**Kick-off: servo pan-tilt camera mount**

Builders of model aircraft and small robots ask us for a mount that aims a small board camera by remote control. We sell it complete and assembled, with its drives. Plan for 50,000 a year.

**Camera**
- 28 x 28 mm board, 1.6 mm thick. It may be bare, or have a body that makes it up to 9 mm deep, board included and lens not. Mass up to 20 g.
- It goes in and out by hand, without tools. Allow for a 20 N thumb push at the middle of its seat.

**Motion**
- Pan 90° each way; tilt 60° up and 90° down.
- 600°/s on each axis, unloaded, at 4.8 V.
- Either axis may be blocked at full drive on 6 V without breaking the frame.

**Fit**
- The user fixes it to a flat deck with M2 screws or double-sided tape.
- The foot fits a 42 mm square.
- At every angle, mount and camera body stay within 80 mm above the deck and 60 mm of the pan axis. Lens and leads are not counted.
- Mass without camera: 50 g at most.
- Supply is 4.8 to 6 V from a model receiver, with a 1 to 2 ms pulse for each axis and three-way plugs of 2.54 mm pitch.
- Motor vibration must not loosen any screw.

**Cost and making**
- Aim for 5 dollars ex works, drives included.
- We are a small-parts plastics moulder with a hand-assembly bench. A tool may have one side action at most, and the bench has only hand screwdrivers and side cutters.

# The design

## What the camera asks of the drives

The 50 g limit rules out standard-size servos, at about 40 g each. I take two MG90S micro servos: 13.4 g each, 600°/s and 0.18 N m at stall on 4.8 V, 0.22 N m on 6 V. I count on a third of stall, 0.06 N m, for continuous work.

- **Tilt:** the middle of a 9 mm deep camera lies 18 mm from the tilt axis. Placing all 37 g of tilting mass there gives 0.37 N x 0.018 m = 0.007 N m.
- **Pan, aircraft banked on its side:** 59 g of head and camera, all placed 36 mm out, gives 0.58 N x 0.036 m = 0.021 N m.

Each servo therefore drives its axis directly. Metal gears are worth having because users will turn the head by hand.

## Fitting under 80 mm and inside 60 mm

The upper front edge of a 9 mm deep camera is the farthest point from the tilt axis: √(17.7² + 26.5²) = 31.9 mm. That radius settles the layout.

| Choice | Option | At the limits | Result |
|---|---|---|---|
| Pan servo | Upright in the foot, tilt axis straight above it | 34.0 to the horn's face + 17.7 for a camera looking down + 31.9 = 83.6 mm, before any floor | Too tall |
| | Hung in the fork, shaft down and fixed to the foot | 40.3 + 31.9 = 72.2 mm | Chosen |
| Pan shaft | At the fork's rear | Tilt axis 28.8 mm ahead; sweep 62.6 mm | Too wide |
| | At the fork's front | Tilt axis 18.2 mm ahead; sweep 52.4 mm | Chosen |
| Tilt servo | Outside one arm | 28.5 mm of case on one side, its mass about 31 mm off centre | Adds width and pan inertia |
| | Between the arms, bolted to the plate | Its centre is 5.3 mm from the tilt axis | Chosen |
| Fork | One moulding | In a mould that opens upward, the pin and the horn's cup, on the arms' outer faces, need two side actions | Over the tool limit |
| | Two halves, split on the middle plane | No side action | Chosen |

## A shaft that stands still

The pan servo's four-arm horn lies in the foot, keyed between ribs and held by four screws from below. The spline enters it by 3 mm, and one M2.5 screw through the foot's centre hole holds the head on. The shaft stands still and the case turns with the fork.

A separate pan bearing would relieve the servo's own bearing and the horn. The cost aim decides against it, and also against moulding our own splined hubs: both horns come with the servos. The ring on the foot surrounds the gear tower without touching it and takes no load from it.

## Gripping a servo without screws through its ears

Each fork half has flat jaws that bear on the ends of the servo's sides, and a groove for its ears. Two 2 x 12 mm screws draw the halves together. The halves stay 0.3 mm apart, so the screws clamp the servo and can be retightened. Pegs of 3.3 mm in 3.4 mm sockets line the halves up.

## The tilt axis, and what passes what

The arms stand 30.2 mm apart: 28.5 mm of servo, 0.5 mm free behind it and 1.2 mm at its gear tower. The second horn sits in a cup outside one arm. On the other side the plate's ear, bored 4.8 mm, turns on a moulded 4.5 mm pin.

Looking straight down, the plate's lower lug comes within 0.9 mm of the pan servo. I estimate 0.4 mm of summed play, so it clears, but the lug cannot grow. A thumb that presses the camera in turns the plate back with 20 N x 12.5 mm = 0.25 N m, and the tilt servo stalls at 0.22 N m even on 6 V. A stop on the pin arm therefore meets the plate's back at 63° up, 3° past the travel. It stands 7.5 mm up the plate from the axis and takes 0.25/0.0075 = 33 N. The bracket has no other end stops; the controller limits the travel.

## Holding a bare board and a deep camera with the same clips

Two clips grip opposite edges. Low barbs reach over a 1.6 mm board; hooks 9 mm above the plate close over a deep body. The hook noses are 25.8 mm apart, so each clip bends (28 − 25.8)/2 = 1.1 mm. Root strain is about 1.5 x 1.4 x 1.1/9² = 3%. That is high for ABS; conditioned nylon takes about 6% once, and about 3.6% again and again. The sum leaves out the barbs, though: a board pushes them 0.25 mm aside only 1.9 mm above the plate, which can strain the root more. That has to be worked out before release, and the barbs cut back if it is too much.

## Pieces and processes

At 50,000 a year, moulds pay for all four bracket pieces. Black PA6 suits the clips, the pin and the tapped holes.

| Piece | Material | Process | What it asks of the shape |
|---|---|---|---|
| Base | PA6 | Injection moulding | Everything opens up or down; 2° draft |
| Pin half, horn half | PA6 | Injection moulding | Seat opens at the split; arm details open sideways |
| Tilt plate | PA6 | Injection moulding, one side action | Slots under the clips let the core form barbs and hooks |
| Two horns | Acetal | Bought with the servos | Cross horn's long arms trimmed to 20 mm overall |
| Servos, screws, nuts | – | Bought | – |

## Leads

No lead runs inside a joint: they hang free past the pivots. Both are delivered folded and tied. In use they are undone, and their 180 mm or more gives the pan its slack.

## Assembly without bending anything

1. Drive both servos to mid-travel. Trim the cross horn's long arms and screw it into the base, and the single horn into its cup.
2. Pass the pin through the plate's ear.
3. Bring the tilt servo in 7 mm behind its seat, push it forward between the lugs, slide in the nuts, drive the two M2 screws and dab varnish on their ends.
4. Lay the pan servo in the pin half, close the horn half over it with the plate about 15° down, the middle of its travel, then drive the clamp screws and the tilt shaft screw.
5. Set the head on the base and drive the pan shaft screw from below.

To take the head off later, the user must first lift the foot from the deck.

## Check against the brief

| Target | Verdict |
|---|---|
| Camera 28 x 28 mm, 1.6 to 9 mm deep, 20 g, no tools | Fits, and its weight is within the drives' 0.06 N m. Strain at the clips' barbs to be worked out. Grip to be tested: creep and moisture may leave about a fifth of the clips' first force |
| 20 N thumb push | **Missed** if the mount alone resists it. Tilted back by hand onto its stop, the plate holds the push's 0.25 N m; at other angles that turns the tilt servo back. Even on the stop, I estimate that the cross horn bends at about 12 N. The camera is pinched in, with the fingers behind the plate. To take the push alone, the mount also needs a pan bearing in the foot; it has to be worked out, and adds cost and mass |
| Pan ±90°, tilt +60°/−90° | **Missed** with the servo as sold: many MG90S turn only about 90° on a 1 to 2 ms pulse. Looking straight down, the lower lug clears the pan servo by 0.9 mm. Pan also takes all of the servo's 180°, and the 20-tooth spline can leave the head up to 9° off centre, so one side may reach only 90 − 9 = 81°. The servos must be ordered to turn 180 + 2 x 9 = 198° on that pulse; their maker has to confirm that gears and potentiometer allow it, and it may cost more |
| 600°/s unloaded at 4.8 V | Met by the servo's rating |
| Blocked at 6 V | To be tested. 0.22 N m puts 0.22/0.028 = 8 N on each tilt lug and 0.22/0.0164 = 13 N on each long-arm horn screw, if these two carry it alone; the single horn's only screw would take 0.22/0.0105 = 21 N without help from the cup |
| Foot in a 42 mm square | Met: 33 x 37 mm |
| 80 mm height, 60 mm sweep | Met: 72.2 and 52.4 mm |
| 50 g | Met: 2 x 13.4 + 17 = 44 g |
| M2 screws or tape | Screws: met, but the head covers them. It is panned aside to reach them, and the driver leans slightly at the front pair. Tape: to be tested, as it touches only the foot's rim and corner pads |
| Receiver supply, pulse and plugs | Met: the servos take 4.8 to 6 V and that pulse, and their JR plugs have three contacts at 2.54 mm. The travel on that pulse is the miss above |
| No loosening | To be tested. Tapping screws grip the plastic, shaft screws have a nylon patch, and the plain lug nuts depend on a dab of varnish |
| 5 dollars | Not costed. Supplied horns, no pan bearing and three tools without side actions serve it. The sum must be done before release, with a price for the wider-travel servos |
| One side action, hand screwdrivers | Side action: met, with one, on the tilt plate's tool. Bench: **missed**, as driving the servos to mid-travel takes a supply and a pulse source. Their maker must deliver them centred, or you must allow a servo tester |

The camera hangs ahead of the foot's front edge and can tip the mount, so with a camera the mount must be fixed down.

The model that follows still has the ordinary servos, and no pan bearing. We can't release the mount until servos with the wider travel are secured. Is pinching the camera in good enough for your customers, or must the mount withstand the thumb by itself?

design.py (build123d, millimetres) builds the pieces and their assembly, and ends with product, the parts list, where each made piece names the folder of its shop programs. Its other words: bodies: what moves as one, the first standing still; joins: how the copies of a body hold; joints: a tree, each at 0 in the pose drawn; cables: drawn only; order: each copy with the way it comes from, and how far; show: about six seconds of the product at work; stands: false if it is held, hung or bolted down; mounted: what a wall, door or bench holds; in_place: wound, tied or threaded where it sits; carries: the load of its use; yearly: how many are made in a year; spec: the ratings, loads, sizes and flows of such a product; drives: what moves each axis; tools: tool points with their payload.

FILE: design.py
"""Pan-tilt mount for a 28 x 28 board camera: four nylon mouldings and two MG90S servos with their horns."""
import math

from build123d import *


DRAFT = 2
SLOPE = math.tan(math.radians(DRAFT))
EDGE_R = 0.4
FIT = 0.1
LEAD_IN = 0.3
EJECTOR_D, MARK_SINK = 4, 0.1

# The yoke's turn on the base and the plate's lean back from upright, and their travels
PAN, TILT = 3, 48
PAN_SWING, TILT_UP, TILT_DOWN = 90, 60, 90

# N m at stall and degrees a second on 4.8 V, and N m at stall on 6 V; the camera's mass, and the N that clip it in
STALL, SPEED, STALL_6V = 0.18, 600, 0.22
PAYLOAD_KG, THUMB = 0.02, 20

# MG90S servo, to its maker's sizes: heights from its bottom, lengths from its output axis
SERVO_L, SERVO_W, SERVO_H = 22.8, 12.2, 28.5
SERVO_MID = (SERVO_L - SERVO_W) / 2
SERVO_R = 0.8
CASE_H = 22.5
SEAMS, SEAM_W = (4, 16), 0.2
FLANGE_Z, FLANGE_T, FLANGE_L, FLANGE_R = 18.5, 2.2, 32.1, 1
FLANGE_PITCH, FLANGE_SLOT = 28, 1.2
TOWER_D, IDLER_X, IDLER_D, DIMPLE_D = 11.8, 5.7, 5.2, 1.4
CASE_SCREW_IN, CASE_SCREW_SINK, CASE_SCREW_SEAT = 1.5, 1.1, 1.3
OUTLET_Z, OUTLET_DEPTH = 4.8, 1
SPLINE_TEETH, SPLINE_D, SPLINE_ROOT, SPLINE_L, SPLINE_TOP = 20, 4.8, 4.3, 3.2, 32.5
NECK_D, JOURNAL_D, JOURNAL_PROUD = 4.2, 5, 0.2
JOURNAL_L, COLLAR_D, COLLAR_T, JOURNAL_PLAY = 3, 7, 2, 0.03
SHAFT_THREAD, SHAFT_PITCH, SHAFT_THREAD_L = 2.5, 0.45, 4.5  # M2.5

# The stock horns that come with each servo, for its 20-tooth 4.8 mm spline; the cross horn's long arms are trimmed
HUB_D, HORN_T = 7, 1.5
HEAD_SEAT_D, HEAD_SEAT_H, WEB_T, WEB_HOLE, SOCKET_H = 4.8, 0.7, 0.8, 2.7, 3
SOCKET_Z = HEAD_SEAT_H + WEB_T
HORN_HOLE, CROSS_HOLES, SINGLE_HOLES = 1, [4.6 + 1.8 * k for k in range(3)], [4.5 + 2 * k for k in range(5)]
CROSS_W, CROSS_L, CROSS_SHORT_L, CROSS_R, CROSS_END_R = 4, 20, 16.6, 3, 1.5
SINGLE_L, SINGLE_TIP_R = 12, 1.9
M2_CLEAR, SMALL_CLEAR = 2.2, 1.6

# Base
BASE_W, BASE_L, BASE_T, BASE_R, BASE_EDGE_R = 33, 37, 3, 2.5, 0.6
BASE_Y = 4
FIX_X, FIX_Y, FIX_SEAT_D, FIX_SEAT_H = 27, 31, 4.2, 1.5
RECESS_H, RIM_W, PAD = 1.3, 1.5, 6
HORN_Z = 2.5  # the floor of the cross horn's pocket
RING_D, RING_H, RING_WALL = 23.5, 7.5, 0.9
RIB_T, RIB_H, RIB_R = 0.9, 2.5, 1.8
DRIVER_HOLE, BASE_EJECTORS = 6, 7.6
CROSS_SCREWS = [(s * CROSS_HOLES[2], 0) for s in (-1, 1)] + [(0, s * CROSS_HOLES[1]) for s in (-1, 1)]

# Yoke, from the middle of the cradle's underside
CRADLE_X, CRADLE_Y, CRADLE_R = 9.5, 17.6, 2.5
POCKET_X, LIP_X, LIP_R, GROOVE_Z = 7.3, 6.8, 0.7, 1.3
GROOVE_PLAY, JAW_L = 0.2, 3
SEAM_X = 0.15  # each half stops this short of the middle, so that the screws clamp the servo
SHELF_X, SHELF_Z, DECK_X, DECK_Z = 13, 7, 12.6, 9.8
ARM_IN, ARM_OUT = 15.1, 17
PIVOT_Y, PIVOT_Z, TIP_R, NECK_R = -23.5, 25.8, 5, 2
KNEE, KNEE_R, TAIL_Z = (-8, 28.7), 4, 9.2
WINDOW, WINDOW_R = [(-12.2, 12.5), (4.6, 12.5), (-7.3, 21.5), (-12.2, 21.5)], 1.2
GUSSET_Y, GUSSET_T, GUSSET_Z = 7.2, 1.4, 4.2
CLAMP_Y, CLAMP_Z, CLAMP_SEAT_D = 15, 6.3, 4
CLAMP_SEAT_X, CLAMP_PILOT, CLAMP_PILOT_L = 7, 1.6, 8.5
SPIGOT_D, SPIGOT_END, SPIGOT_SOCKET_END = 3.3, 1.7, 2.2
BOSS_D, BOSS_H, PIN_D, PIN_END = 7, 0.4, 4.5, 19.6
CUP_WALL, CUP_END = 0.9, 18.9
HORN_SCREW_SEAT_D, HORN_SCREW_SINK = 3.1, 0.5
SERVO_FLOAT = 0.5  # between the tilt servo's bottom and the pin arm
PIN_ARM_EJECTOR, HORN_ARM_EJECTOR = (-15, 25.5), (-15, 17)
TILT_STOP = TILT_UP + 3  # the lean at which the plate's back meets the pin arm's stop
TILT_STOP_Z, TILT_STOP_W, TILT_STOP_L = 7.5, 6, 9.5  # its middle's height up the plate, its width along the plate, and its length down into the arm

# Tilt plate, standing upright, from the tilt axis
BACK_Y, PLATE_T = -6.8, 1.9
FACE_Y = BACK_Y - PLATE_T
PLATE_LEFT, PLATE_RIGHT, PLATE_TOP, PLATE_R = -16.2, 19.8, 30, 9
SHOULDER_LEFT, SHOULDER_RIGHT = 2, 1
TONGUE_LEFT, TONGUE_RIGHT, TONGUE_Z, TONGUE_R = -12.2, 13.8, -8, 1
CAMERA, BOARD_T = 28, 1.6  # the standard 28 x 28 camera board
SEAT_X, SEAT_Z = 1.3, 12.5
CLIP_Z, CLIP_W, CLIP_X, CLIP_H, CLIP_ROOT = 12.7, 15.2, 15.5, 11.3, 0.8
BARB, BARB_FROM, BARB_TO = 0.25, BOARD_T - 0.4, BOARD_T + 0.3  # reaches over a board that lies on the plate
SQUEEZE = 0.6  # how far each clip leans in over the camera's edge under its hook
HOOK_H, HOOK, HOOK_LAND, SLOT_W, SLOT_R = 9, 0.5, 0.9, 3.8, 0.6
LEDGE_Z, LEDGE_T, LEDGE_H, TOP_LEDGE_L, LOW_LEDGE_L, LOW_LEDGE_X = 16.7, 1.2, 1.8, 15, 7, -2.7
STOP_H = 1.2  # the ledges' inner flanks, which reach in to the board's edges
NOTCH_X, NOTCH_W, NOTCH_H, PRONG_W, PRONG_T, PRONG_H = 7.3, 3, 2.5, 2, 1.6, 3
LUG_T, LUG_R, LUG_ROOT_Z = 2, 2.3, 26.5
LUG_TIP_Y, CHEEK_L, CHEEK_H = 3, 2.6, 1
SERVO_STAND_OFF = 7  # how far behind its seat the tilt servo comes in
NUT_SEAT_W, NUT_SEAT_L, NUT_SEAT_OUT = 6.4, 8.4, 1.5
HEEL = 1.3
EAR_X, EAR_R, EAR_ROOT_Z, EAR_HOLE = ARM_OUT + BOSS_H + FIT, 4, 15.5, 4.8
INSERT_W = 6
PLATE_EJECTOR = (11.5, 24.5)
LUG_HOLES = [SERVO_MID + s * FLANGE_PITCH / 2 for s in (-1, 1)]

# Screws: thread, length, head diameter, head height. The tapping screws lock in the plastic, the shaft screws by nylon, the lug screws by varnish
CLAMP_SCREW = (2, 12, 3.8, 1.7)
HORN_SCREW = (1.4, 5, 2.7, 1.2)
CASE_SCREW = (1.2, 20, 2.3, 1)
SHAFT_SCREW = (SHAFT_THREAD, 4, 4.2, 1)
LUG_SCREW = (2, 10, 4, 1.6)
NUT_AF, NUT_T = 4, 1.6

# Leads: three wires side by side, ending in a JR servo plug of 2.54 mm pitch
WIRE_D, LANE = 1.3, 1.35
PLUG_W, PLUG_T, PLUG_L, PLUG_PITCH, PLUG_KEY, PLUG_NOSE = 8, 2.6, 14, 2.54, 0.5, 0.8
CONTACT_W, CONTACT_L, CRIMP_L, HEADER_PIN = 1.7, 12, 5, 0.64
LATCH_Z, LATCH_L, LATCH_W, LATCH_GAP = 5, 3, 1, 1.4
TIE_D, TIE_R, TIE_TAIL = 1.1, 3.6, 4.5
PAN_TIE_TURNS, PAN_TIE_L, TILT_TIE_TURNS, TILT_TIE_L = 3, 3.6, 4, 5.2

# Where the links stand
PAN_SERVO_Z = GROOVE_Z + FLANGE_T + FLANGE_Z
YOKE_Z = HORN_Z + SOCKET_Z + SPLINE_TOP - PAN_SERVO_Z
TILT_SERVO_X = ARM_IN - SERVO_FLOAT
LUG_X = TILT_SERVO_X - FLANGE_Z
HORN_FACE_X = SPLINE_TOP + SOCKET_Z - TILT_SERVO_X
SEAT_HALF, CLIP_GRIP = CAMERA / 2 + FIT, CAMERA / 2 - SQUEEZE
LUG_ROOT_T = LUG_T + (LUG_TIP_Y - BACK_Y) * SLOPE


def tangent(point, centre, radius, side):
    """Where a line from point touches a circle, on its left (1) or right (-1) as seen from the centre."""
    dx, dy = point[0] - centre[0], point[1] - centre[1]
    angle = math.atan2(dy, dx) + side * math.acos(radius / math.hypot(dx, dy))
    return centre[0] + radius * math.cos(angle), centre[1] + radius * math.sin(angle)


def corners(sketch, *points):
    """The sketch's vertices nearest to the given points."""
    return [sketch.vertices().sort_by_distance((*p, 0))[0] for p in points]


def across(y):
    """The plane at y whose sketches read (x, z); it faces the front."""
    return Plane.XZ.offset(-y)


def facing(origin, z_dir, x_dir=(0, 1, 0)):
    return Plane(origin, x_dir, z_dir).location


def teardrop(grow):
    """The single horn's outline, grown all round."""
    hub, tip = HUB_D / 2 + grow, SINGLE_TIP_R + grow
    sin = (hub - tip) / SINGLE_L
    cos = math.sqrt(1 - sin * sin)
    with BuildSketch() as outline:
        with BuildLine():
            nose = ThreePointArc((SINGLE_L + tip * sin, -tip * cos), (SINGLE_L + tip, 0), (SINGLE_L + tip * sin, tip * cos))
            heel = ThreePointArc((hub * sin, hub * cos), (-hub, 0), (hub * sin, -hub * cos))
            Line(nose @ 1, heel @ 0)
            Line(heel @ 1, nose @ 0)
        make_face()
    return outline.sketch


def spline_section():
    """The servo's serrated shaft end."""
    points = []
    for tooth in range(SPLINE_TEETH):
        for part, d in ((-0.4, SPLINE_ROOT), (-0.1, SPLINE_D), (0.1, SPLINE_D), (0.4, SPLINE_ROOT)):
            angle = 2 * math.pi * (tooth + part) / SPLINE_TEETH
            points.append((d / 2 * math.cos(angle), d / 2 * math.sin(angle)))
    with BuildSketch() as section:
        Polygon(*points, align=None)
    return section.sketch


def make_base():
    bore_r = RING_D / 2 - RING_H * SLOPE - RING_WALL
    rib_top = Plane.XY.offset(BASE_T + RIB_H)
    depth = BASE_T + RIB_H - HORN_Z
    play = FIT + depth * SLOPE
    with BuildPart() as base:
        with BuildSketch():
            with Locations((0, BASE_Y)):
                RectangleRounded(BASE_W, BASE_L, BASE_R)
        extrude(amount=BASE_T, taper=DRAFT)
        fillet(base.edges().group_by(Axis.Z)[-1], BASE_EDGE_R)

        # Recess for the horn screws' heads, between a rim and four corner pads
        with BuildSketch() as recess:
            with Locations((0, BASE_Y)):
                Rectangle(BASE_W - 2 * RIM_W, BASE_L - 2 * PAD)
                Rectangle(BASE_W - 2 * PAD, BASE_L - 2 * RIM_W)
            fillet(recess.vertices(), RIM_W)
        extrude(amount=RECESS_H, taper=DRAFT, mode=Mode.SUBTRACT)

        # Ribs that key the cross horn
        with BuildSketch(Plane.XY.offset(BASE_T)):
            Circle(bore_r + RING_WALL / 2)
        extrude(amount=RIB_H)
        with BuildSketch(rib_top) as quarters:
            Circle(bore_r)
            for turn in (0, 90):
                Rectangle(RING_D, CROSS_W + 2 * (play + RIB_T), rotation=turn, mode=Mode.SUBTRACT)
            fillet(quarters.vertices(), RIB_R)
        extrude(amount=-RIB_H, taper=DRAFT, mode=Mode.SUBTRACT)
        with BuildSketch(rib_top) as pocket:
            for turn in (0, 90):
                Rectangle(RING_D + 1, CROSS_W + 2 * play, rotation=turn)
            fillet(pocket.vertices().sort_by_distance((0, 0, 0))[:4], CROSS_R - play)
        extrude(amount=-RIB_H, taper=DRAFT, mode=Mode.SUBTRACT)
        with BuildSketch(rib_top):
            add(pocket.sketch_local)
            Circle(CROSS_L / 2 + FIT + play, mode=Mode.INTERSECT)
        extrude(amount=-depth, taper=DRAFT, mode=Mode.SUBTRACT)

        # Ring round the servo's gear tower
        with BuildSketch(Plane.XZ):
            Polygon((bore_r - RING_H * SLOPE, BASE_T), (RING_D / 2, BASE_T), (bore_r + RING_WALL, BASE_T + RING_H), (bore_r, BASE_T + RING_H), align=None)
        revolve(axis=Axis.Z)
        fillet(base.edges().filter_by(GeomType.CIRCLE).sort_by(SortBy.RADIUS)[-1], EDGE_R)
        with BuildSketch(Plane.XY.offset(BASE_T)):
            with PolarLocations(BASE_EJECTORS, 4, start_angle=45):
                Circle(EJECTOR_D / 2)
        extrude(amount=-MARK_SINK, mode=Mode.SUBTRACT)

        # Four counterbored holes for M2 fixing screws, and the ways to the horn's screws
        fixings = [Pos(0, BASE_Y) * place for place in GridLocations(FIX_X, FIX_Y, 2, 2)]
        with BuildSketch(Plane.XY.offset(BASE_T)):
            with Locations(*fixings):
                Circle(FIX_SEAT_D / 2 + FIX_SEAT_H * SLOPE)
        extrude(amount=-FIX_SEAT_H, taper=DRAFT, mode=Mode.SUBTRACT)
        with BuildSketch():
            Circle(DRIVER_HOLE / 2)
            with Locations(*fixings):
                Circle(M2_CLEAR / 2)
            with Locations(*CROSS_SCREWS):
                Circle(SMALL_CLEAR / 2)
        extrude(amount=BASE_T, mode=Mode.SUBTRACT)
    return base.part


def horn(outline, holes):
    """Flat arms on a hub with a splined socket."""
    top = SOCKET_Z + SOCKET_H
    with BuildPart() as part:
        extrude(outline, amount=HORN_T)
        draft(part.faces().filter_by(Axis.Z, reverse=True), Plane.XY, DRAFT)
        with BuildSketch(Plane.XY.offset(HORN_T)):
            Circle(HUB_D / 2 - HORN_T * SLOPE)
        extrude(amount=top - HORN_T, taper=DRAFT)
        extrude(Pos(0, 0, SOCKET_Z) * spline_section(), amount=SOCKET_H, mode=Mode.SUBTRACT)
        with Locations((0, 0, top)):
            CounterSinkHole(WEB_HOLE / 2, SPLINE_D / 2 + FIT)
        with BuildSketch():
            Circle(HEAD_SEAT_D / 2)
        extrude(amount=HEAD_SEAT_H, mode=Mode.SUBTRACT)
        with BuildSketch():
            with Locations(*holes):
                Circle(HORN_HOLE / 2)
        extrude(amount=HORN_T, mode=Mode.SUBTRACT)
    return part.part


def make_cross_horn():
    with BuildSketch() as outline:
        RectangleRounded(CROSS_L, CROSS_W, CROSS_END_R)
        SlotOverall(CROSS_SHORT_L, CROSS_W, rotation=90)
        fillet(outline.vertices().sort_by_distance((0, 0, 0))[:4], CROSS_R)
    return horn(outline.sketch, [(s * r, 0) for s in (-1, 1) for r in CROSS_HOLES] + [(0, s * r) for s in (-1, 1) for r in CROSS_HOLES[:2]])


def make_single_horn():
    return horn(teardrop(0), [(r, 0) for r in SINGLE_HOLES])


def yoke_inside():
    """The yoke's inner face as (x, z), from the seam over the deck and up the arm."""
    return [(SEAM_X, DECK_Z - (DECK_X - SEAM_X) * SLOPE), (DECK_X, DECK_Z), (ARM_IN, DECK_Z + ARM_IN - DECK_X), (ARM_IN, PIVOT_Z + 2 * TIP_R)]


def servo_seat():
    """The room for half of the pan servo. Its floor is two flat jaws, which bear on the ends of the case and on the ears."""
    jaw = SERVO_W / 2
    length = SERVO_L + 2 * (FIT + jaw * SLOPE)
    with BuildPart() as seat:
        # Floor window, with round corners
        with BuildSketch(Plane.YZ):
            Rectangle(length, 2 * GROOVE_Z + FLANGE_T)
        extrude(amount=LIP_X, taper=DRAFT)
        fillet(seat.faces().sort_by(Axis.X)[-1].edges().filter_by(Axis.Z), LIP_R)

        # Pocket for the case, relieved between the jaws, and the groove for the ears
        for span, depth in ((length, jaw), (length - 2 * JAW_L, POCKET_X)):
            with BuildSketch(Plane.YZ):
                with Locations((0, GROOVE_Z)):
                    Rectangle(span, 2 * DECK_Z, align=(Align.CENTER, Align.MIN))
            extrude(amount=depth, taper=DRAFT)
        with BuildSketch(Plane.YZ):
            with Locations((0, GROOVE_Z + (FLANGE_T - GROOVE_PLAY) / 2)):
                Rectangle(FLANGE_L + GROOVE_PLAY + SERVO_W * SLOPE, FLANGE_T + GROOVE_PLAY + SERVO_W * SLOPE)
        extrude(amount=jaw, taper=DRAFT)
    return seat.part


def deck_bevel():
    """The wedge that carries the arms' slope on across the deck's rear edge."""
    fall = (KNEE[1] - TAIL_Z) / (CRADLE_Y - KNEE[0])
    with BuildPart() as wedge:
        for x in (0, ARM_IN):
            z = TAIL_Z - (ARM_IN - x) * SLOPE
            with BuildSketch(Plane.YZ.offset(x)):
                Polygon((CRADLE_Y + 2, z - 2 * fall), (CRADLE_Y + 2, z + 6 * fall), (CRADLE_Y - 6, z + 6 * fall), align=None)
        loft(ruled=True)
    return wedge.part


def ejector(plane, at):
    """The shallow round that an ejector pin leaves in a face."""
    with BuildPart() as pin:
        with BuildSketch(plane):
            with Locations(at):
                Circle(EJECTOR_D / 2)
        extrude(amount=MARK_SINK)
    return pin.part


def arm_ejector(at):
    return ejector(Plane.YZ.offset(ARM_IN), at)


def plate_marks():
    """What the mould leaves in the plate's back: an ejector's round, and the outline of the insert beside the upper lug."""
    foot = LUG_HOLES[1] - LUG_R
    with BuildPart() as marks:
        add(ejector(across(BACK_Y), PLATE_EJECTOR))
        with BuildSketch(across(BACK_Y)):
            with Locations((LUG_X - EDGE_R - FIT, foot)):
                Rectangle(INSERT_W, LUG_ROOT_Z - foot, align=(Align.MAX, Align.MIN))
        extrude(amount=MARK_SINK)
    return marks.part


def yoke_half():
    """What both halves share, on the +x side: cradle, shelf and windowed arm."""
    pivot, foot = (PIVOT_Y, PIVOT_Z), (ARM_OUT - CRADLE_X) * SLOPE
    neck = (-CRADLE_Y, PIVOT_Z - TIP_R)
    with BuildPart() as half:
        # Side outline, drafted from the seam outward
        with BuildSketch(Plane.YZ) as side:
            with BuildLine():
                Polyline((PIVOT_Y, neck[1]), neck, (-CRADLE_Y, foot), (CRADLE_Y, foot), (CRADLE_Y, TAIL_Z), KNEE, tangent(KNEE, pivot, TIP_R, 1))
                ThreePointArc(tangent(KNEE, pivot, TIP_R, 1), (PIVOT_Y - TIP_R, PIVOT_Z), (PIVOT_Y, neck[1]))
            make_face()
            fillet(corners(side, (-CRADLE_Y, foot), (CRADLE_Y, foot)), CRADLE_R)
            fillet(corners(side, neck), NECK_R)
            fillet(corners(side, KNEE), KNEE_R)
            offset(amount=ARM_OUT * SLOPE, kind=Kind.INTERSECTION)
        extrude(amount=ARM_OUT, taper=DRAFT)
        with BuildSketch(Plane.YZ.offset(ARM_OUT)) as window:
            Polygon(*WINDOW, align=None)
            fillet(window.vertices(), WINDOW_R)
        extrude(amount=-(ARM_OUT - DECK_X), taper=DRAFT, mode=Mode.SUBTRACT)
        fillet(half.faces().sort_by(Axis.X)[-1].edges(), EDGE_R)

        # End section: cradle wall, shelf, 45 degree web and arm
        with BuildSketch(Plane.XZ):
            inside = yoke_inside()
            Polygon((SEAM_X, -1), (CRADLE_X, -1), (CRADLE_X, SHELF_Z - (SHELF_X - CRADLE_X) * SLOPE), (SHELF_X, SHELF_Z),
                    (ARM_OUT + 1, SHELF_Z + ARM_OUT + 1 - SHELF_X), (ARM_OUT + 1, inside[-1][1]), *inside[::-1], align=None)
        extrude(amount=2 * CRADLE_Y, both=True, mode=Mode.INTERSECT)
        wall = half.faces().filter_by(Plane.YZ).filter_by_position(Axis.X, CRADLE_X - FIT, CRADLE_X + FIT)[0]
        fillet(wall.edges().sort_by(Axis.Z)[:-1], EDGE_R)
        add([deck_bevel(), servo_seat()], mode=Mode.SUBTRACT)

        # Gussets under the shelf
        for y in (-GUSSET_Y, GUSSET_Y):
            for x, z in ((CRADLE_X, GUSSET_Z), (SHELF_X, SHELF_Z)):
                with BuildSketch(Plane.YZ.offset(x)):
                    with Locations((y, z)):
                        Rectangle(GUSSET_T - 2 * (x - CRADLE_X) * SLOPE, SHELF_Z + 1 - z, align=(Align.CENTER, Align.MIN))
            loft(ruled=True)
    return half.part


def make_pin_half():
    with BuildPart() as half:
        add(yoke_half())
        # Stop for the plate's back, square to it where they meet
        with BuildSketch(Plane.YZ.offset(ARM_IN)):
            with Locations(Pos(PIVOT_Y, PIVOT_Z) * Rot(0, 0, -TILT_STOP) * Pos(BACK_Y, TILT_STOP_Z)):
                Rectangle(TILT_STOP_L, TILT_STOP_W, align=(Align.MIN, Align.CENTER))
        extrude(amount=ARM_OUT - FIT - ARM_IN, taper=DRAFT)
        add(arm_ejector(PIN_ARM_EJECTOR), mode=Mode.SUBTRACT)

        # Thrust boss and pivot pin
        with BuildSketch(Plane.YZ.offset(ARM_OUT)):
            with Locations((PIVOT_Y, PIVOT_Z)):
                Circle(BOSS_D / 2)
        extrude(amount=BOSS_H, taper=DRAFT)
        with BuildSketch(Plane.YZ.offset(ARM_OUT)):
            with Locations((PIVOT_Y, PIVOT_Z)):
                Circle(PIN_D / 2)
        extrude(amount=PIN_END - ARM_OUT)
        chamfer(half.faces().sort_by(Axis.X)[-1].edges(), EDGE_R)

        # Seats of the two clamp screws
        with BuildSketch(Plane.YZ.offset(ARM_IN)):
            with Locations((-CLAMP_Y, CLAMP_Z), (CLAMP_Y, CLAMP_Z)):
                Circle(CLAMP_SEAT_D / 2 + (ARM_IN - CLAMP_SEAT_X) * SLOPE)
        extrude(amount=CLAMP_SEAT_X - ARM_IN, taper=DRAFT, mode=Mode.SUBTRACT)

        # Sockets for the other half's spigots, deeper than these are long
        with Locations(*[facing((SEAM_X, y, CLAMP_Z), (-1, 0, 0)) for y in (-CLAMP_Y, CLAMP_Y)]):
            CounterBoreHole(M2_CLEAR / 2, (SPIGOT_D + FIT) / 2, SPIGOT_SOCKET_END - SEAM_X, CLAMP_SEAT_X)
            CounterSinkHole(M2_CLEAR / 2, (SPIGOT_D + FIT) / 2 + LEAD_IN / 2, CLAMP_SEAT_X, counter_sink_angle=60)
    return half.part


def on_horn_arm(x):
    return Plane((x, PIVOT_Y, PIVOT_Z), (0, 1, 0), (1, 0, 0))


def horn_screw_seat():
    with BuildPart() as seat:
        with BuildSketch(on_horn_arm(ARM_IN)):
            with Locations((SINGLE_HOLES[3], 0)):
                Circle(HORN_SCREW_SEAT_D / 2)
        extrude(amount=HORN_SCREW_SINK)
    return seat.part


def make_horn_half():
    floor = HORN_FACE_X - HORN_T
    with BuildPart() as half:
        add(yoke_half())
        add([arm_ejector(HORN_ARM_EJECTOR), horn_screw_seat()], mode=Mode.SUBTRACT)

        # Teardrop cup that keys the single horn
        extrude(on_horn_arm(ARM_OUT) * teardrop(FIT + CUP_WALL + (CUP_END - ARM_OUT) * SLOPE), amount=CUP_END - ARM_OUT, taper=DRAFT)
        extrude(on_horn_arm(CUP_END) * teardrop(FIT), amount=floor - CUP_END, taper=DRAFT, mode=Mode.SUBTRACT)
        fillet(half.faces().sort_by(Axis.X)[-1].edges(), LEAD_IN)
        with BuildSketch(on_horn_arm(ARM_IN)):
            Circle(HUB_D / 2)
            with Locations((SINGLE_HOLES[3], 0)):
                Circle(SMALL_CLEAR / 2)
        extrude(amount=floor - ARM_IN, mode=Mode.SUBTRACT)

        # Two spigots line the halves up, and carry the pilot holes of the clamp screws
        with BuildSketch(Plane.YZ.offset(SEAM_X)):
            with Locations((-CLAMP_Y, CLAMP_Z), (CLAMP_Y, CLAMP_Z)):
                Circle(SPIGOT_D / 2)
        extrude(amount=-SEAM_X - SPIGOT_END)
        chamfer(half.edges().group_by(Axis.X)[0], LEAD_IN)
        with Locations(*[facing((-SPIGOT_END, y, CLAMP_Z), (-1, 0, 0)) for y in (-CLAMP_Y, CLAMP_Y)]):
            CounterSinkHole(CLAMP_PILOT / 2, CLAMP_PILOT / 2 + LEAD_IN / 2, CLAMP_PILOT_L, counter_sink_angle=60)
        mirror(about=Plane.YZ, mode=Mode.REPLACE)
    return half.part


def at_the_clips(section, height):
    """A section in (distance from the seat's middle, height over the plate's face) on both sides of the seat: as wide as a clip at that height, and drafted."""
    with BuildPart() as pair:
        for side in (-1, 1):
            with BuildPart() as one:
                with BuildSketch(Plane.XY.offset(CLIP_Z)):
                    Polygon(*[(SEAT_X + side * x, FACE_Y - h) for x, h in section][::-side], align=None)
                extrude(amount=CLIP_W / 2, both=True)
                draft(one.faces().filter_by(Axis.Z), across(FACE_Y - height), DRAFT)
    return pair.part


def hook_windows():
    """The slots at the clips' roots, carried on up to the hooks' undersides; they give the clips their barbs and their leaning inner faces."""
    outer = SEAT_HALF + (PLATE_T + BARB_FROM) * SLOPE
    inner = outer - SLOT_W
    with BuildPart() as windows:
        add(at_the_clips([(inner, -PLATE_T), (outer, -PLATE_T), (SEAT_HALF, BARB_FROM), (CAMERA / 2 - BARB, BARB_TO), (CLIP_GRIP, HOOK_H),
                          (inner + (PLATE_T + HOOK_H) * SLOPE, HOOK_H)], HOOK_H))
        fillet(windows.edges().filter_by(Axis.Y, tolerance=2 * DRAFT).filter_by_position(Axis.X, SEAT_X - inner - 1, SEAT_X + inner + 1), SLOT_R)
    return windows.part


def ledge(x, length, side):
    """A low ledge above (1) or below (-1) the camera, whose inner flank stops the board."""
    section = [(SEAT_HALF, 0), (LEDGE_Z, 0), (LEDGE_Z - LEDGE_H * SLOPE, LEDGE_H), (LEDGE_Z - LEDGE_T, LEDGE_H), (SEAT_HALF + STOP_H * SLOPE, STOP_H)]
    with BuildPart() as part:
        with BuildSketch(Plane.YZ.offset(x)):
            Polygon(*[(FACE_Y - h, SEAT_Z + side * z) for z, h in section][::side], align=None)
        extrude(amount=length / 2, both=True)
        draft(part.faces().filter_by(Axis.X), across(FACE_Y), DRAFT)
    return part.part


def tab(y, z, radius, upper, lower):
    """A tab in (y, z), its round end about that point, rooted on the plate's back from upper to lower."""
    top, bottom = tangent((BACK_Y, upper), (y, z), radius, -1), tangent((BACK_Y, lower), (y, z), radius, 1)
    with BuildSketch() as outline:
        with BuildLine():
            Polyline(top, (BACK_Y, upper), (BACK_Y, lower), bottom)
            ThreePointArc(bottom, (y + radius, z), top)
        make_face()
    return outline.sketch


def nut_seat(z):
    """The flat on the lug at that height; it runs out through the lug's edge away from the servo."""
    with BuildSketch(Plane.YZ.offset(LUG_X + LUG_T)) as flat:
        with Locations((0, z + math.copysign(NUT_SEAT_OUT, z))):
            Rectangle(NUT_SEAT_W, NUT_SEAT_L)
    return flat.sketch


def lug(z, upper=None):
    """A lug for the tilt servo: flat where its ear seats, with a nut trap on its other side."""
    centre, flat = LUG_TIP_Y - LUG_R, (NUT_AF + FIT) / 2
    root = LUG_R + (centre - BACK_Y) * SLOPE
    outline, seat = tab(centre, z, LUG_R, upper or z + root, z - root), Plane.YZ.offset(LUG_X + LUG_T)
    with BuildPart() as part:
        extrude(Plane.YZ.offset(LUG_X) * outline, amount=LUG_ROOT_T, dir=(1, 0, 0))
        draft(part.faces().sort_by(Axis.X)[-1], across(BACK_Y), -DRAFT)
        extrude(nut_seat(z), amount=CHEEK_H, mode=Mode.SUBTRACT)

        # The nut slides in between a cheek at the tip and a rib from the root, which hold its flats
        with BuildSketch(seat):
            with Locations((flat, z)):
                Rectangle(LUG_R, CHEEK_L, align=(Align.MIN, Align.CENTER))
            add(outline, mode=Mode.INTERSECT)
        extrude(amount=CHEEK_H, dir=(1, 0, 0))
        with BuildSketch(across(-flat)):
            with Locations((LUG_X + LUG_T, z)):
                Rectangle(2 * CHEEK_H, CHEEK_L)
        extrude(amount=-BACK_Y - flat, taper=-DRAFT)
        with Locations(seat * Pos(0, z)):
            Hole(M2_CLEAR / 2)
    return part.part


def heel_cut():
    """The corner that the lower lug loses, so that it swings clear of the pan servo and its lead."""
    z = TONGUE_Z - HEEL
    with BuildPart() as corner:
        with BuildSketch(Plane.YZ.offset(LUG_X)):
            Polygon((BACK_Y, z), (BACK_Y, z - LUG_R), (BACK_Y + LUG_R, z - LUG_R), align=None)
        extrude(amount=LUG_ROOT_T + CHEEK_H)
    return corner.part


def make_tilt_plate():
    with BuildPart() as plate:
        with BuildSketch(across(BACK_Y)) as outline:
            Polygon((TONGUE_LEFT, TONGUE_Z), (TONGUE_RIGHT, TONGUE_Z), (TONGUE_RIGHT, SHOULDER_RIGHT), (PLATE_RIGHT, SHOULDER_RIGHT), (PLATE_RIGHT, PLATE_TOP),
                    (PLATE_LEFT, PLATE_TOP), (PLATE_LEFT, SHOULDER_LEFT), (TONGUE_LEFT, SHOULDER_LEFT), align=None)
            fillet(outline.vertices().group_by(Axis.Y)[-1], PLATE_R)
            fillet(outline.vertices().group_by(Axis.Y)[0], TONGUE_R)
        extrude(amount=PLATE_T, taper=DRAFT)
        fillet(plate.faces().sort_by(Axis.Y)[0].edges(), EDGE_R)

        # Two clips with a lead-in: their barbs wedge a bare board onto the plate or pinch a deeper camera, and their hooks close over it
        nose, tip = CLIP_GRIP - HOOK, CLIP_X - CLIP_H * SLOPE
        add(at_the_clips([(nose, 0), (CLIP_X + CLIP_ROOT, 0), (CLIP_X - CLIP_ROOT * SLOPE, CLIP_ROOT), (tip, CLIP_H), (tip - HOOK_LAND, CLIP_H), (nose, HOOK_H + LEAD_IN)], 0))
        fillet(plate.edges().group_by(Axis.Y)[0].filter_by(Axis.X), EDGE_R)
        add([hook_windows(), plate_marks()], mode=Mode.SUBTRACT)

        # Ledges above and below the camera, and the fork that takes its lead
        add([ledge(SEAT_X, TOP_LEDGE_L, 1), ledge(LOW_LEDGE_X, LOW_LEDGE_L, -1)])
        with BuildSketch(across(FACE_Y)):
            with Locations((NOTCH_X, TONGUE_Z + 1.5 * EDGE_R + PRONG_T / 2)):
                with GridLocations(NOTCH_W + PRONG_W + 2 * FIT, 0, 2, 1):
                    RectangleRounded(PRONG_W, PRONG_T, 1.5 * EDGE_R)
        extrude(amount=PRONG_H, taper=DRAFT)
        fillet(plate.edges().filter_by_position(Axis.Y, FACE_Y - PRONG_H - 0.01, FACE_Y - PRONG_H + 0.01), EDGE_R)
        with BuildSketch(across(FACE_Y)):
            with Locations((NOTCH_X, TONGUE_Z)):
                SlotOverall(2 * NOTCH_H, NOTCH_W, rotation=90)
        extrude(amount=-PLATE_T, taper=DRAFT, mode=Mode.SUBTRACT)

        # Two lugs; the lower overhangs the plate's edge, and a gusset carries its heel on to that edge
        low, high = LUG_HOLES
        add([lug(high, LUG_ROOT_Z), lug(low)])
        add(heel_cut(), mode=Mode.SUBTRACT)
        with BuildPart() as gusset:
            with BuildSketch(Plane.YZ.offset(LUG_X)):
                Polygon((BACK_Y, TONGUE_Z - HEEL), (BACK_Y, TONGUE_Z + FIT), (BACK_Y - HEEL - FIT, TONGUE_Z + FIT), align=None)
            extrude(amount=LUG_ROOT_T)
            draft(gusset.faces().filter_by(Axis.X), across(BACK_Y), DRAFT)

        # Ear that turns on the yoke's pin
        with BuildPart(mode=Mode.PRIVATE) as ear:
            extrude(Plane.YZ.offset(EAR_X) * tab(0, 0, EAR_R, EAR_ROOT_Z, SHOULDER_RIGHT), amount=PLATE_RIGHT - EAR_X, dir=(1, 0, 0))
            draft(ear.faces().filter_by(Axis.X), across(BACK_Y), -DRAFT)
            with Locations(Plane((EAR_X, 0, 0), z_dir=(-1, 0, 0))):
                Hole(EAR_HOLE / 2)
        add(ear.part)
        roots = plate.edges().filter_by(Axis.Z).filter_by_position(Axis.Y, BACK_Y - FIT / 2, BACK_Y + FIT / 2)
        fillet([roots.sort_by_distance((x, BACK_Y, z))[0] for x, z in ((EAR_X, EAR_ROOT_Z / 2), (LUG_X, high), (LUG_X + LUG_T, LUG_ROOT_Z))], EDGE_R)
    return plate.part


def case_screw_places():
    return [(SERVO_MID + i * (SERVO_L / 2 - CASE_SCREW_IN), j * (SERVO_W / 2 - CASE_SCREW_IN)) for i in (-1, 1) for j in (-1, 1)]


def make_servo_case():
    # Motor, four spur stages, potentiometer and driver board are inside this bought unit
    with BuildPart() as case:
        with BuildSketch():
            with Locations((SERVO_MID, 0)):
                RectangleRounded(SERVO_L, SERVO_W, SERVO_R)
        extrude(amount=CASE_H)
        fillet(case.edges().group_by(Axis.Z)[0] + case.edges().group_by(Axis.Z)[-1], EDGE_R)
        for z in SEAMS:
            with BuildSketch(Plane.XY.offset(z)):
                with Locations((SERVO_MID, 0)):
                    Rectangle(SERVO_L, SERVO_W)
                    RectangleRounded(SERVO_L - SEAM_W, SERVO_W - SEAM_W, SERVO_R, mode=Mode.SUBTRACT)
            extrude(amount=SEAM_W, mode=Mode.SUBTRACT)

        # Slotted ears
        with BuildSketch(Plane.XY.offset(FLANGE_Z)):
            with Locations((SERVO_MID, 0)):
                RectangleRounded(FLANGE_L, SERVO_W, FLANGE_R)
                with GridLocations(FLANGE_PITCH, 0, 2, 1):
                    Circle(M2_CLEAR / 2, mode=Mode.SUBTRACT)
                with GridLocations(FLANGE_L, 0, 2, 1):
                    Rectangle(FLANGE_L - FLANGE_PITCH, FLANGE_SLOT, mode=Mode.SUBTRACT)
        extrude(amount=FLANGE_T)

        # Gear tower, and the dimples over the idler's pin and two case screws
        with BuildSketch(Plane.XY.offset(CASE_H - EDGE_R)):
            Circle(TOWER_D / 2)
            with Locations((IDLER_X, 0)):
                Circle(IDLER_D / 2)
        extrude(amount=SERVO_H - CASE_H + EDGE_R)
        fillet(case.edges().group_by(Axis.Z)[-1], EDGE_R)
        with Locations((IDLER_X, 0, SERVO_H), *[(x, y, CASE_H) for x, y in case_screw_places()[2:]]):
            Cylinder(DIMPLE_D / 2, 2 * MARK_SINK, mode=Mode.SUBTRACT)
        with Locations((0, 0, SERVO_H - JOURNAL_L - JOURNAL_PLAY)):
            Cylinder(JOURNAL_D / 2 + JOURNAL_PLAY, 2 * JOURNAL_L, align=(Align.CENTER, Align.CENTER, Align.MIN), mode=Mode.SUBTRACT)
        with Locations((0, 0, SERVO_H - JOURNAL_L - COLLAR_T / 2)):
            Cylinder(COLLAR_D / 2 + FIT, COLLAR_T + 2 * JOURNAL_PLAY, mode=Mode.SUBTRACT)

        # Corner seats of the four case screws, and the lead's outlet
        for x, y in case_screw_places():
            with BuildSketch():
                with Locations((x + math.copysign(CASE_SCREW_SEAT, x), y + math.copysign(CASE_SCREW_SEAT, y))):
                    RectangleRounded(4 * CASE_SCREW_SEAT, 4 * CASE_SCREW_SEAT, CASE_SCREW_SEAT)
            extrude(amount=CASE_SCREW_SINK, mode=Mode.SUBTRACT)
        with Locations(*[facing((x, y, 0), (0, 0, -1)) for x, y in case_screw_places()]):
            CounterBoreHole(0.4 * CASE_SCREW[0], (CASE_SCREW[0] + FIT) / 2, SEAMS[1], CASE_SCREW_SINK + CASE_SCREW[1] + 0.6)
        with BuildSketch(Plane.YZ.offset(-SERVO_W / 2)):
            with Locations((0, OUTLET_Z)):
                Rectangle(3 * WIRE_D + 2 * FIT, WIRE_D + 2 * FIT)
        extrude(amount=OUTLET_DEPTH, mode=Mode.SUBTRACT)
    return case.part


def make_servo_output():
    with BuildPart() as output:
        with BuildSketch(Plane.XY.offset(SERVO_H - JOURNAL_L)):
            Circle(COLLAR_D / 2)
        extrude(amount=-COLLAR_T)
        with BuildSketch(Plane.XY.offset(SERVO_H - JOURNAL_L)):
            Circle(JOURNAL_D / 2)
        extrude(amount=JOURNAL_L + JOURNAL_PROUD)
        with BuildSketch(Plane.XY.offset(SERVO_H)):
            Circle(NECK_D / 2)
        extrude(amount=SPLINE_TOP - SPLINE_L - SERVO_H)
        extrude(Pos(0, 0, SPLINE_TOP - SPLINE_L) * spline_section(), amount=SPLINE_L)
        with BuildSketch(Plane.XZ):
            with Locations((SPLINE_D / 2, SPLINE_TOP)):
                RegularPolygon(LEAD_IN, 4)
        revolve(axis=Axis.Z, mode=Mode.SUBTRACT)
        with Locations((0, 0, SPLINE_TOP)):
            Hole(SHAFT_THREAD / 2, SHAFT_THREAD_L)
    return output.part


def pan_screw(d, length, head_d, head_h, tapping):
    """A cross-recessed pan head screw; a tapping one has a point."""
    tip_r, tip_l = (0.1 * d, 0.8 * d) if tapping else (0.38 * d, 0.12 * d)
    with BuildPart() as screw:
        with BuildSketch(Plane.XZ):
            with BuildLine():
                side = Polyline((0.32 * head_d, head_h), (0, head_h), (0, -length), (tip_r, -length), (d / 2, tip_l - length), (d / 2, 0), (head_d / 2, 0), (head_d / 2, 0.45 * head_h))
                TangentArc(side @ 1, side @ 0, tangent=(0, 1))
            make_face()
        revolve(axis=Axis.Z)
        for turn in (0, 90):
            with BuildSketch(Plane.XZ.rotated((0, 0, turn))):
                Polygon((-0.28 * head_d, head_h), (-0.12 * head_d, 0.3 * head_h), (0.12 * head_d, 0.3 * head_h), (0.28 * head_d, head_h), align=None)
            extrude(amount=0.12 * d, both=True, mode=Mode.SUBTRACT)
    return screw.part


def make_clamp_screw():
    return pan_screw(*CLAMP_SCREW, tapping=True)


def make_horn_screw():
    return pan_screw(*HORN_SCREW, tapping=True)


def make_case_screw():
    return pan_screw(*CASE_SCREW, tapping=True)


def make_shaft_screw():
    return pan_screw(*SHAFT_SCREW, tapping=False)


def make_lug_screw():
    return pan_screw(*LUG_SCREW, tapping=False)


def make_lug_nut():
    with BuildPart() as nut:
        Cylinder(0.6 * NUT_AF, NUT_T, align=(Align.CENTER, Align.CENTER, Align.MIN))
        chamfer(nut.edges().filter_by(GeomType.CIRCLE), 0.09 * NUT_AF)
        with BuildSketch():
            RegularPolygon(NUT_AF / 2, 6, major_radius=False)
            Circle(LUG_SCREW[0] / 2, mode=Mode.SUBTRACT)
        extrude(amount=NUT_T, mode=Mode.INTERSECT)
    return nut.part


def make_plug():
    """The wires enter at z = 0; the latches face -y."""
    with BuildPart() as plug:
        with BuildSketch() as section:
            Rectangle(PLUG_W, PLUG_T)
            chamfer(section.vertices().group_by(Axis.Y)[-1], PLUG_KEY)
        extrude(amount=PLUG_L)
        with BuildSketch():
            with GridLocations(PLUG_PITCH, 0, 3, 1):
                Rectangle(CONTACT_W, CONTACT_W)
        extrude(amount=PLUG_L - PLUG_NOSE, mode=Mode.SUBTRACT)
        with BuildSketch(Plane.XY.offset(PLUG_L)):
            with GridLocations(PLUG_PITCH, 0, 3, 1):
                Rectangle(HEADER_PIN + PLUG_NOSE, HEADER_PIN + PLUG_NOSE)
        extrude(amount=-PLUG_NOSE, taper=20, mode=Mode.SUBTRACT)
        with BuildSketch(Plane.XZ):
            with Locations((0, LATCH_Z)):
                with GridLocations(PLUG_PITCH, 0, 3, 1):
                    Rectangle(CONTACT_W, LATCH_L + LATCH_GAP, align=(Align.CENTER, Align.MIN))
                    Rectangle(LATCH_W, LATCH_L, align=(Align.CENTER, Align.MIN), mode=Mode.SUBTRACT)
        extrude(amount=PLUG_T, mode=Mode.SUBTRACT)
    return plug.part


def make_contact():
    """A crimp barrel for the wire at z = 0, and a box for the header's square pin."""
    with BuildPart() as contact:
        with BuildSketch():
            Rectangle(CONTACT_W, CONTACT_W)
        extrude(amount=CONTACT_L)
        with BuildSketch():
            Circle(WIRE_D / 2 + FIT)
        extrude(amount=CRIMP_L, mode=Mode.SUBTRACT)
        with BuildSketch(Plane.XY.offset(CONTACT_L)):
            Rectangle(HEADER_PIN, HEADER_PIN)
        extrude(amount=CRIMP_L + 1 - CONTACT_L, mode=Mode.SUBTRACT)
    return contact.part


def twist_tie(turns, length):
    """Coated wire wound about x, its two ends twisted together toward -y."""
    with BuildPart() as tie:
        with BuildLine():
            coil = Helix(length / turns, length, TIE_R, center=(-length / 2, 0, 0), direction=(1, 0, 0))
        with BuildSketch(Plane(coil @ 0, z_dir=coil % 0)):
            Circle(TIE_D / 2)
        sweep(is_frenet=True)
        with BuildSketch(across(-TIE_R), mode=Mode.PRIVATE) as pair:
            with GridLocations(0.8 * TIE_D, 0, 2, 1):
                Circle(TIE_D / 2)
        add(Solid.extrude_linear_with_rotation(pair.sketch.face(), (0, -TIE_R, 0), (0, -TIE_TAIL, 0), 360))
    return tie.part


def make_pan_tie():
    return twist_tie(PAN_TIE_TURNS, PAN_TIE_L)


def make_tilt_tie():
    return twist_tie(TILT_TIE_TURNS, TILT_TIE_L)


ON_YOKE = Rot(0, 0, PAN) * Pos(0, SERVO_MID, YOKE_Z)
ON_PLATE = ON_YOKE * Pos(0, PIVOT_Y, PIVOT_Z) * Rot(-TILT, 0, 0)
PAN_SERVO = ON_YOKE * facing((0, -SERVO_MID, PAN_SERVO_Z), (0, 0, -1))
TILT_SERVO = ON_PLATE * facing((TILT_SERVO_X, 0, 0), (-1, 0, 0), (0, 0, 1))
SINGLE_HORN = ON_YOKE * facing((-HORN_FACE_X, PIVOT_Y, PIVOT_Z), (1, 0, 0))
CROSS_HORN = Pos(0, 0, HORN_Z)
SHAFT_SEAT = Pos(0, 0, HEAD_SEAT_H) * Rot(180, 0, 0)
HORN_SCREW_PLACES = [*[facing((x, y, RECESS_H), (0, 0, -1)) for x, y in CROSS_SCREWS], SINGLE_HORN * Pos(SINGLE_HOLES[3], 0, HORN_FACE_X - ARM_IN - HORN_SCREW_SINK)]

# Each lead is folded into a hank that hangs from the yoke; x runs through its tie, z is across the ribbon
PAN_HANK = ON_YOKE * Pos(2, -34, 0) * Rot(0, 0, 20) * Rot(45, 0, 0) * Rot(0, 0, -60)
TILT_HANK = ON_YOKE * Pos(26.5, -35, 0) * Rot(0, 0, 33) * Rot(48, 0, 0) * Rot(0, 0, 48)
PAN_PLUG = ON_YOKE * Pos(-15.5, -21.5, -1.5) * Rot(0, 0, 48) * Rot(8, 0, 0) * Rot(0, -12, 0)
TILT_PLUG = ON_YOKE * facing((36.5, -38, -1), (1, -0.3, -1), (-1, 0.3, -1))


def spot(place, *point):
    return (place * Pos(*point)).position


def way(place, *direction):
    return spot(place, *direction) - place.position


def lane(number, length, heading):
    """One of the four passes through a tie."""
    return [(s * heading * length / 2, (number - 2.5) * LANE, 0) for s in (-1, 1)]


def lead(servo, body, drop, hank, folds, plug, entry):
    """Three wires from the servo's outlet, down the drop (points on the yoke, each with the ribbon's width), round the hank and into the plug."""
    stations = [(body, spot(servo, -SERVO_W / 2 + x, 0, OUTLET_Z), way(servo, 0, -1, 0), WIRE_D) for x in (OUTLET_DEPTH, 0)]
    stations += [("yoke", spot(ON_YOKE, *p), way(ON_YOKE, *w), WIRE_D) for p, w in drop]
    stations += [("yoke", spot(hank, *p), way(hank, 0, 0, 1), WIRE_D) for p in folds]
    stations += [("yoke", spot(plug, *p), way(plug, -1, 0, 0), WIRE_D) for p in entry]
    stations += [("yoke", spot(plug, 0, 0, z), way(plug, -1, 0, 0), PLUG_PITCH) for z in (0, CRIMP_L)]
    points = [s[1] for s in stations]
    headings = [((b - a).normalized() + (c - b).normalized()).normalized() for a, b, c in zip(points, points[1:], points[2:])]
    headings = [way(servo, -1, 0, 0)] * 2 + headings[1:-1] + [way(plug, 0, 0, 1)] * 2
    wires = []
    for side, colour in ((1, "#f08c1e plastic"), (0, "#c8281e plastic"), (-1, "#5a3220 plastic")):  # signal, supply, ground
        through = [[on, list(p + (w - t * w.dot(t)).normalized() * side * pitch), list(t)] for (on, p, w, pitch), t in zip(stations, headings)]
        wires.append({"d": WIRE_D, "finish": colour, "through": through})
    return wires

# The leads' ways: hanging from the servo, folded as the hank lies, and flat into the plug
ON_EDGE, FLAT = (1, -2, 2), (-1, 0, 0)
PAN_DROP = [((0.3, -13.6, 15.8), FLAT), ((-1.5, -17.5, 12.7), FLAT), ((-2.5, -22, 11), (-1, -1, 2)), ((-1.5, -27, 9.5), ON_EDGE), ((-0.5, -31, 6), ON_EDGE)]
PAN_FOLDS = [*lane(4, PAN_TIE_L, 1), (9.5, 4, 0), (15, 4.3, 0), (18, 3, 0), (19.2, 0, 0), (18, -3, 0), (15, -4.3, 0), (9.5, -3.8, 0),
             *lane(1, PAN_TIE_L, -1), (-7, -6, -3), (-14, -9.5, -8), (-21, -9, -13), (-24.5, -6, -16), (-23, -2.5, -18), (-17.5, -1.5, -19), (-11.5, -1, -15), (-7.5, 0, -7), (-4.5, 0.5, -1.5),
             *lane(3, PAN_TIE_L, 1), (9, 2.4, 0), (14.8, 2.9, 0), (16.9, 2, 0), (17.7, 0, 0), (16.9, -2, 0), (14.8, -2.9, 0), (9, -2.3, 0),
             *lane(2, PAN_TIE_L, -1), (-6, -3, -3.5)]
PAN_ENTRY = [(-0.5, -8.5, -1), (0, -5, -4), (0, -1.5, -3.5)]
TILT_DROP = [((9, -20, 9), (-1, -2, -1)), ((22, -27.5, 9.5), (1, -2, 1))]  # behind the plate's lower edge, which only brushes it when the camera looks down
TILT_FOLDS = [*lane(4, TILT_TIE_L, -1), (-9, 2.2, 0), (-14, 2, 0), (-16.3, 1.1, 0), (-17.2, -1.2, 0), (-16.3, -3.5, 0), (-14, -4.4, 0), (-8.5, -3, 0),
              *lane(1, TILT_TIE_L, 1), (5.5, -5.5, -2), (4, -12, -3), (2.5, -18, -1.5), (4, -22, 0), (8.5, -22, 0), (10.5, -17, 0), (10, -9.5, 0), (7.5, -2.5, 0),
              *lane(3, TILT_TIE_L, -1), (-9, 0.8, 0), (-14, 0.6, 0), (-15.3, 0.1, 0), (-15.8, -1.2, 0), (-15.3, -2.5, 0), (-14, -3, 0), (-8.5, -1.6, 0),
              *lane(2, TILT_TIE_L, 1), (4.5, -2.5, 2.5)]
TILT_ENTRY = [(0, 0.5, -4)]

if __name__ == "__main__":
    case, output, case_screw = make_servo_case(), make_servo_output(), make_case_screw()
    shaft_screw, horn_screw, clamp_screw = make_shaft_screw(), make_horn_screw(), make_clamp_screw()
    lug_screw, nut, plug, contact = make_lug_screw(), make_lug_nut(), make_plug(), make_contact()
    servos, plugs = (PAN_SERVO, TILT_SERVO), (PAN_PLUG, TILT_PLUG)
    assembly = Compound(children=[
        Location() * make_base(),  # Base-1
        CROSS_HORN * make_cross_horn(),  # Cross horn-1
        *[place * horn_screw for place in HORN_SCREW_PLACES],  # Horn screw
        ON_YOKE * make_pin_half(),  # Pin half-1
        ON_YOKE * make_horn_half(),  # Horn half-1
        *[ON_YOKE * facing((CLAMP_SEAT_X, y, CLAMP_Z), (1, 0, 0)) * clamp_screw for y in (-CLAMP_Y, CLAMP_Y)],  # Clamp screw
        SINGLE_HORN * make_single_horn(),  # Single horn-1
        ON_PLATE * make_tilt_plate(),  # Tilt plate-1
        *[ON_PLATE * facing((LUG_X - FLANGE_T, 0, z), (-1, 0, 0)) * lug_screw for z in LUG_HOLES],  # Lug screw
        *[ON_PLATE * facing((LUG_X + LUG_T, 0, z), (1, 0, 0), (0, 0, 1)) * nut for z in LUG_HOLES],  # Lug nut
        *[servo * case for servo in servos],  # Servo case
        *[place * output for place in (PAN_SERVO * Rot(0, 0, PAN), TILT_SERVO * Rot(0, 0, -TILT))],  # Servo output
        *[servo * facing((x, y, CASE_SCREW_SINK), (0, 0, -1)) * case_screw for servo in servos for x, y in case_screw_places()],  # Case screw
        *[seat * SHAFT_SEAT * shaft_screw for seat in (CROSS_HORN, SINGLE_HORN)],  # Shaft screw
        *[place * plug for place in plugs],  # Plug
        *[place * Pos(k * PLUG_PITCH, 0, PLUG_L - PLUG_NOSE - CONTACT_L) * contact for place in plugs for k in (-1, 0, 1)],  # Plug contact
        PAN_HANK * make_pan_tie(),  # Pan lead tie-1
        TILT_HANK * Rot(-110, 0, 0) * make_tilt_tie(),  # Tilt lead tie-1
    ])


def copies(name, first, last):
    return [f"{name}-{k}" for k in range(first, last + 1)]


SERVO = "MG90S micro servo, metal gears, 4.8 to 6 V, 0.18 N m at stall"
PLUG = "JR plug, 3 crimp contacts at 2.54 mm, 6 V 3 A"
TIE = "twist tie, PVC-coated wire"
NYLON, ACETAL = {"material": "PA6", "finish": "#1c1d22 plastic"}, {"material": "acetal (POM)", "finish": "#e8e8e4 plastic"}
RIGHT, LEFT, UP, DOWN = list(way(ON_YOKE, 1, 0, 0)), list(way(ON_YOKE, -1, 0, 0)), [0, 0, 1], [0, 0, -1]
LEAD_ENDS = [*copies("Plug", 1, 2), *copies("Plug contact", 1, 6), "Pan lead tie-1", "Tilt lead tie-1"]
CAMERA_AT = list(spot(ON_PLATE, SEAT_X, FACE_Y - HOOK_H, SEAT_Z))

product = {
    "name": "Pan-tilt servo camera mount",
    "yearly": 50000,
    "pieces": {
        "Base": {"folder": "base", **NYLON},
        "Pin half": {"folder": "pin_half", **NYLON},
        "Horn half": {"folder": "horn_half", **NYLON},
        "Tilt plate": {"folder": "tilt_plate", **NYLON},
        "Cross horn": {"bought": "four-arm horn supplied with the MG90S, 20-tooth 4.8 mm spline, long arms trimmed", **ACETAL, "grams": 0.3},
        "Single horn": {"bought": "single-arm horn supplied with the MG90S, 20-tooth 4.8 mm spline", **ACETAL, "grams": 0.2},
        # Case, output, case screws and plug weigh the servo's 13.4 g together; the case's grams include its inside and its lead
        "Servo case": {"bought": SERVO, "material": "PC", "finish": "#332e2a plastic", "grams": 11.6},
        "Servo output": {"bought": SERVO, "material": "aluminium 7075-T6", "finish": "aluminium", "grams": 0.5,
                         "threads": [{"male": False, "d": SHAFT_THREAD, "pitch": SHAFT_PITCH, "from": [0, 0, SPLINE_TOP], "to": [0, 0, SPLINE_TOP - SHAFT_THREAD_L]}]},
        "Case screw": {"bought": "TAPPING 1.2x20"},
        "Plug": {"bought": PLUG, "material": "PA6", "finish": "black plastic", "grams": 0.2},
        "Plug contact": {"bought": PLUG, "material": "phosphor bronze", "finish": "tin", "grams": 0.1},
        # The ties have a soft steel core
        "Pan lead tie": {"bought": TIE, "material": "PVC", "finish": "black plastic", "grams": 0.2},
        "Tilt lead tie": {"bought": TIE, "material": "PVC", "finish": "black plastic", "grams": 0.2},
        "Clamp screw": {"bought": "TAPPING 2x12"},
        "Horn screw": {"bought": "TAPPING 1.4x5"},
        "Shaft screw": {"bought": "servo horn screw M2.5 x 4, low pan head, cross recess, nylon locking patch", "material": "C10C", "finish": "zinc steel", "grams": 0.2,
                        "threads": [{"male": True, "d": SHAFT_THREAD, "pitch": SHAFT_PITCH, "from": [0, 0, 0], "to": [0, 0, -SHAFT_SCREW[1]]}]},
        "Lug screw": {"bought": "ISO7045 M2x10"},
        # Each lug nut runs on freely in its trap; once tight, it is locked with a dab of plastic-safe locking varnish on the lug screw's end
        "Lug nut": {"bought": "ISO4032 M2"},
    },
    # Plugs and ties only hang on the limp leads: nothing fixes them to the yoke
    "bodies": {
        "base": ["Base-1", "Cross horn-1", *copies("Horn screw", 1, 4), "Servo output-1", "Shaft screw-1"],
        "yoke": ["Pin half-1", "Horn half-1", *copies("Clamp screw", 1, 2), "Servo case-1", *copies("Case screw", 1, 4),
                 "Single horn-1", "Horn screw-5", "Servo output-2", "Shaft screw-2", *LEAD_ENDS],
        "plate": ["Tilt plate-1", "Servo case-2", *copies("Case screw", 5, 8), *copies("Lug screw", 1, 2), *copies("Lug nut", 1, 2)],
    },
    # The two clamp screws draw the halves' jaws onto the pan servo's sides; the seam stays open, so they can be retightened
    "joins": [["Servo case-1", half, "clamp"] for half in ("Pin half-1", "Horn half-1")],
    # The ranges are the controller's; the plate's ear runs on its pin with a dab of grease
    "joints": [
        {"name": "pan", "type": "hinge", "on": "base", "moves": "yoke", "at": [0, 0, HORN_Z + SOCKET_Z], "axis": UP, "range": [-PAN_SWING - PAN, PAN_SWING - PAN]},
        {"name": "tilt", "type": "hinge", "on": "yoke", "moves": "plate", "at": list(ON_PLATE.position), "axis": LEFT, "range": [-TILT_DOWN - TILT, TILT_UP - TILT]},
    ],
    # Peak is the stall torque at 4.8 V, rated a third of it; 60 degrees take 0.1 s
    "drives": [
        {"joint": "pan", "by": ["Servo case-1", "Servo output-1"], "rated": STALL / 3, "peak": STALL, "speed": SPEED},
        {"joint": "tilt", "by": ["Servo case-2", "Servo output-2"], "rated": STALL / 3, "peak": STALL, "speed": SPEED},
    ],
    "tools": [{"on": "Tilt plate-1", "at": CAMERA_AT, "payload_kg": PAYLOAD_KG}],
    "carries": [{"on": ["Tilt plate-1"], "newtons": 10 * PAYLOAD_KG}],
    # One rail: 4.8 to 6 V, 2 A from the receiver or controller, on the red and brown wires of both plugs.
    # Each servo has its own H-bridge, motor (1 A at stall) and 5 k potentiometer, and reads a 50 Hz pulse on its orange wire.
    # There is no brake, fan or stop button: pulling the supply stops both drives.
    # The leads are tied as delivered; in use they are undone, and their 180 mm or more give the pan its slack
    "cables": [*lead(PAN_SERVO, "yoke", PAN_DROP, PAN_HANK, PAN_FOLDS, PAN_PLUG, PAN_ENTRY),
               *lead(TILT_SERVO, "plate", TILT_DROP, TILT_HANK, TILT_FOLDS, TILT_PLUG, TILT_ENTRY)],
    "order": [
        {"put": ["Base-1"]},
        {"put": ["Cross horn-1"], "from": UP, "travel": 12},
        {"put": copies("Horn screw", 1, 4), "from": DOWN, "travel": 8},
        # The servos arrive closed: their maker drives the case screws
        *[{"group": name, "steps": [
            {"put": [f"Servo case-{k}", f"Servo output-{k}"]},
            {"put": copies("Case screw", 4 * k - 3, 4 * k), "from": back, "travel": 25},
        ]} for k, name, back in ((1, "pan servo", UP), (2, "tilt servo", RIGHT))],
        {"group": "horn side", "steps": [
            {"put": ["Horn half-1"]},
            {"put": ["Single horn-1"], "from": LEFT, "travel": 8},
            {"put": ["Horn screw-5"], "from": RIGHT, "travel": 25},
        ]},
        {"group": "head", "steps": [
            {"put": ["Tilt plate-1"]},
            {"put": ["Pin half-1"], "from": LEFT, "travel": 45},
            # The tilt servo's lead passes behind the lower lug's tip; then the case is pushed forward between the lugs
            {"put": ["@tilt servo"], "path": [list(way(ON_PLATE, 0, SERVO_STAND_OFF, 0)), list(way(ON_PLATE, -40, 0, 0))]},
            *[{"put": [f"Lug nut-{k}"], "from": list(way(ON_PLATE, 0, 0, end)), "travel": 15} for k, end in ((1, -1), (2, 1))],
            {"put": copies("Lug screw", 1, 2), "from": LEFT, "travel": 25},
            {"put": ["@pan servo"], "from": LEFT, "travel": 30},
            {"put": ["@horn side"], "from": LEFT, "travel": 25},
            {"put": copies("Clamp screw", 1, 2), "from": RIGHT, "travel": 28},
            {"put": ["Shaft screw-2"], "from": LEFT, "travel": 8},
        ]},
        {"put": ["@head"], "from": UP, "travel": 15},
        {"put": ["Shaft screw-1"], "from": DOWN, "travel": 12},
        # The plugs come crimped on the servos' leads
        {"put": ["Plug-1", *copies("Plug contact", 1, 3)], "from": LEFT, "travel": 20},
        {"put": ["Plug-2", *copies("Plug contact", 4, 6)], "from": RIGHT, "travel": 20},
        {"put": ["Pan lead tie-1", "Tilt lead tie-1"], "in_place": "wound"},
    ],
    "show": [
        {"move": {"tilt": -TILT}, "seconds": 0.7},
        {"move": {"pan": -80}, "seconds": 0.9},
        {"move": {"pan": 80}, "seconds": 1.4},
        {"move": {"pan": 0, "tilt": -80 - TILT}, "seconds": 1.1},
        {"move": {"tilt": TILT_UP - TILT}, "seconds": 1.3},
        {"move": {"tilt": 0}, "seconds": 0.6},
    ],
    # Empty it stands by itself; with a camera its base is taped down, or screwed down with the head panned aside for each screw
    "stands": False,
    "mounted": ["Base-1"],
    # The 17 g bracket and two 13.4 g servos; each servo stalled on 6 V, and a thumb that presses the camera in.
    # The tilt stop holds that push, but the cross horn doesn't, so the camera is pinched in, with the fingers behind the plate
    "spec": {"grams": 44, "volts": 5, "loads": [
        *[{"joint": joint, "newton_metres": STALL_6V} for joint in ("pan", "tilt")],
        {"on": "Tilt plate-1", "newtons": THUMB, "way": list(way(ON_PLATE, 0, 1, 0)), "at": list(spot(ON_PLATE, SEAT_X, FACE_Y, SEAT_Z))},
    ]},
}
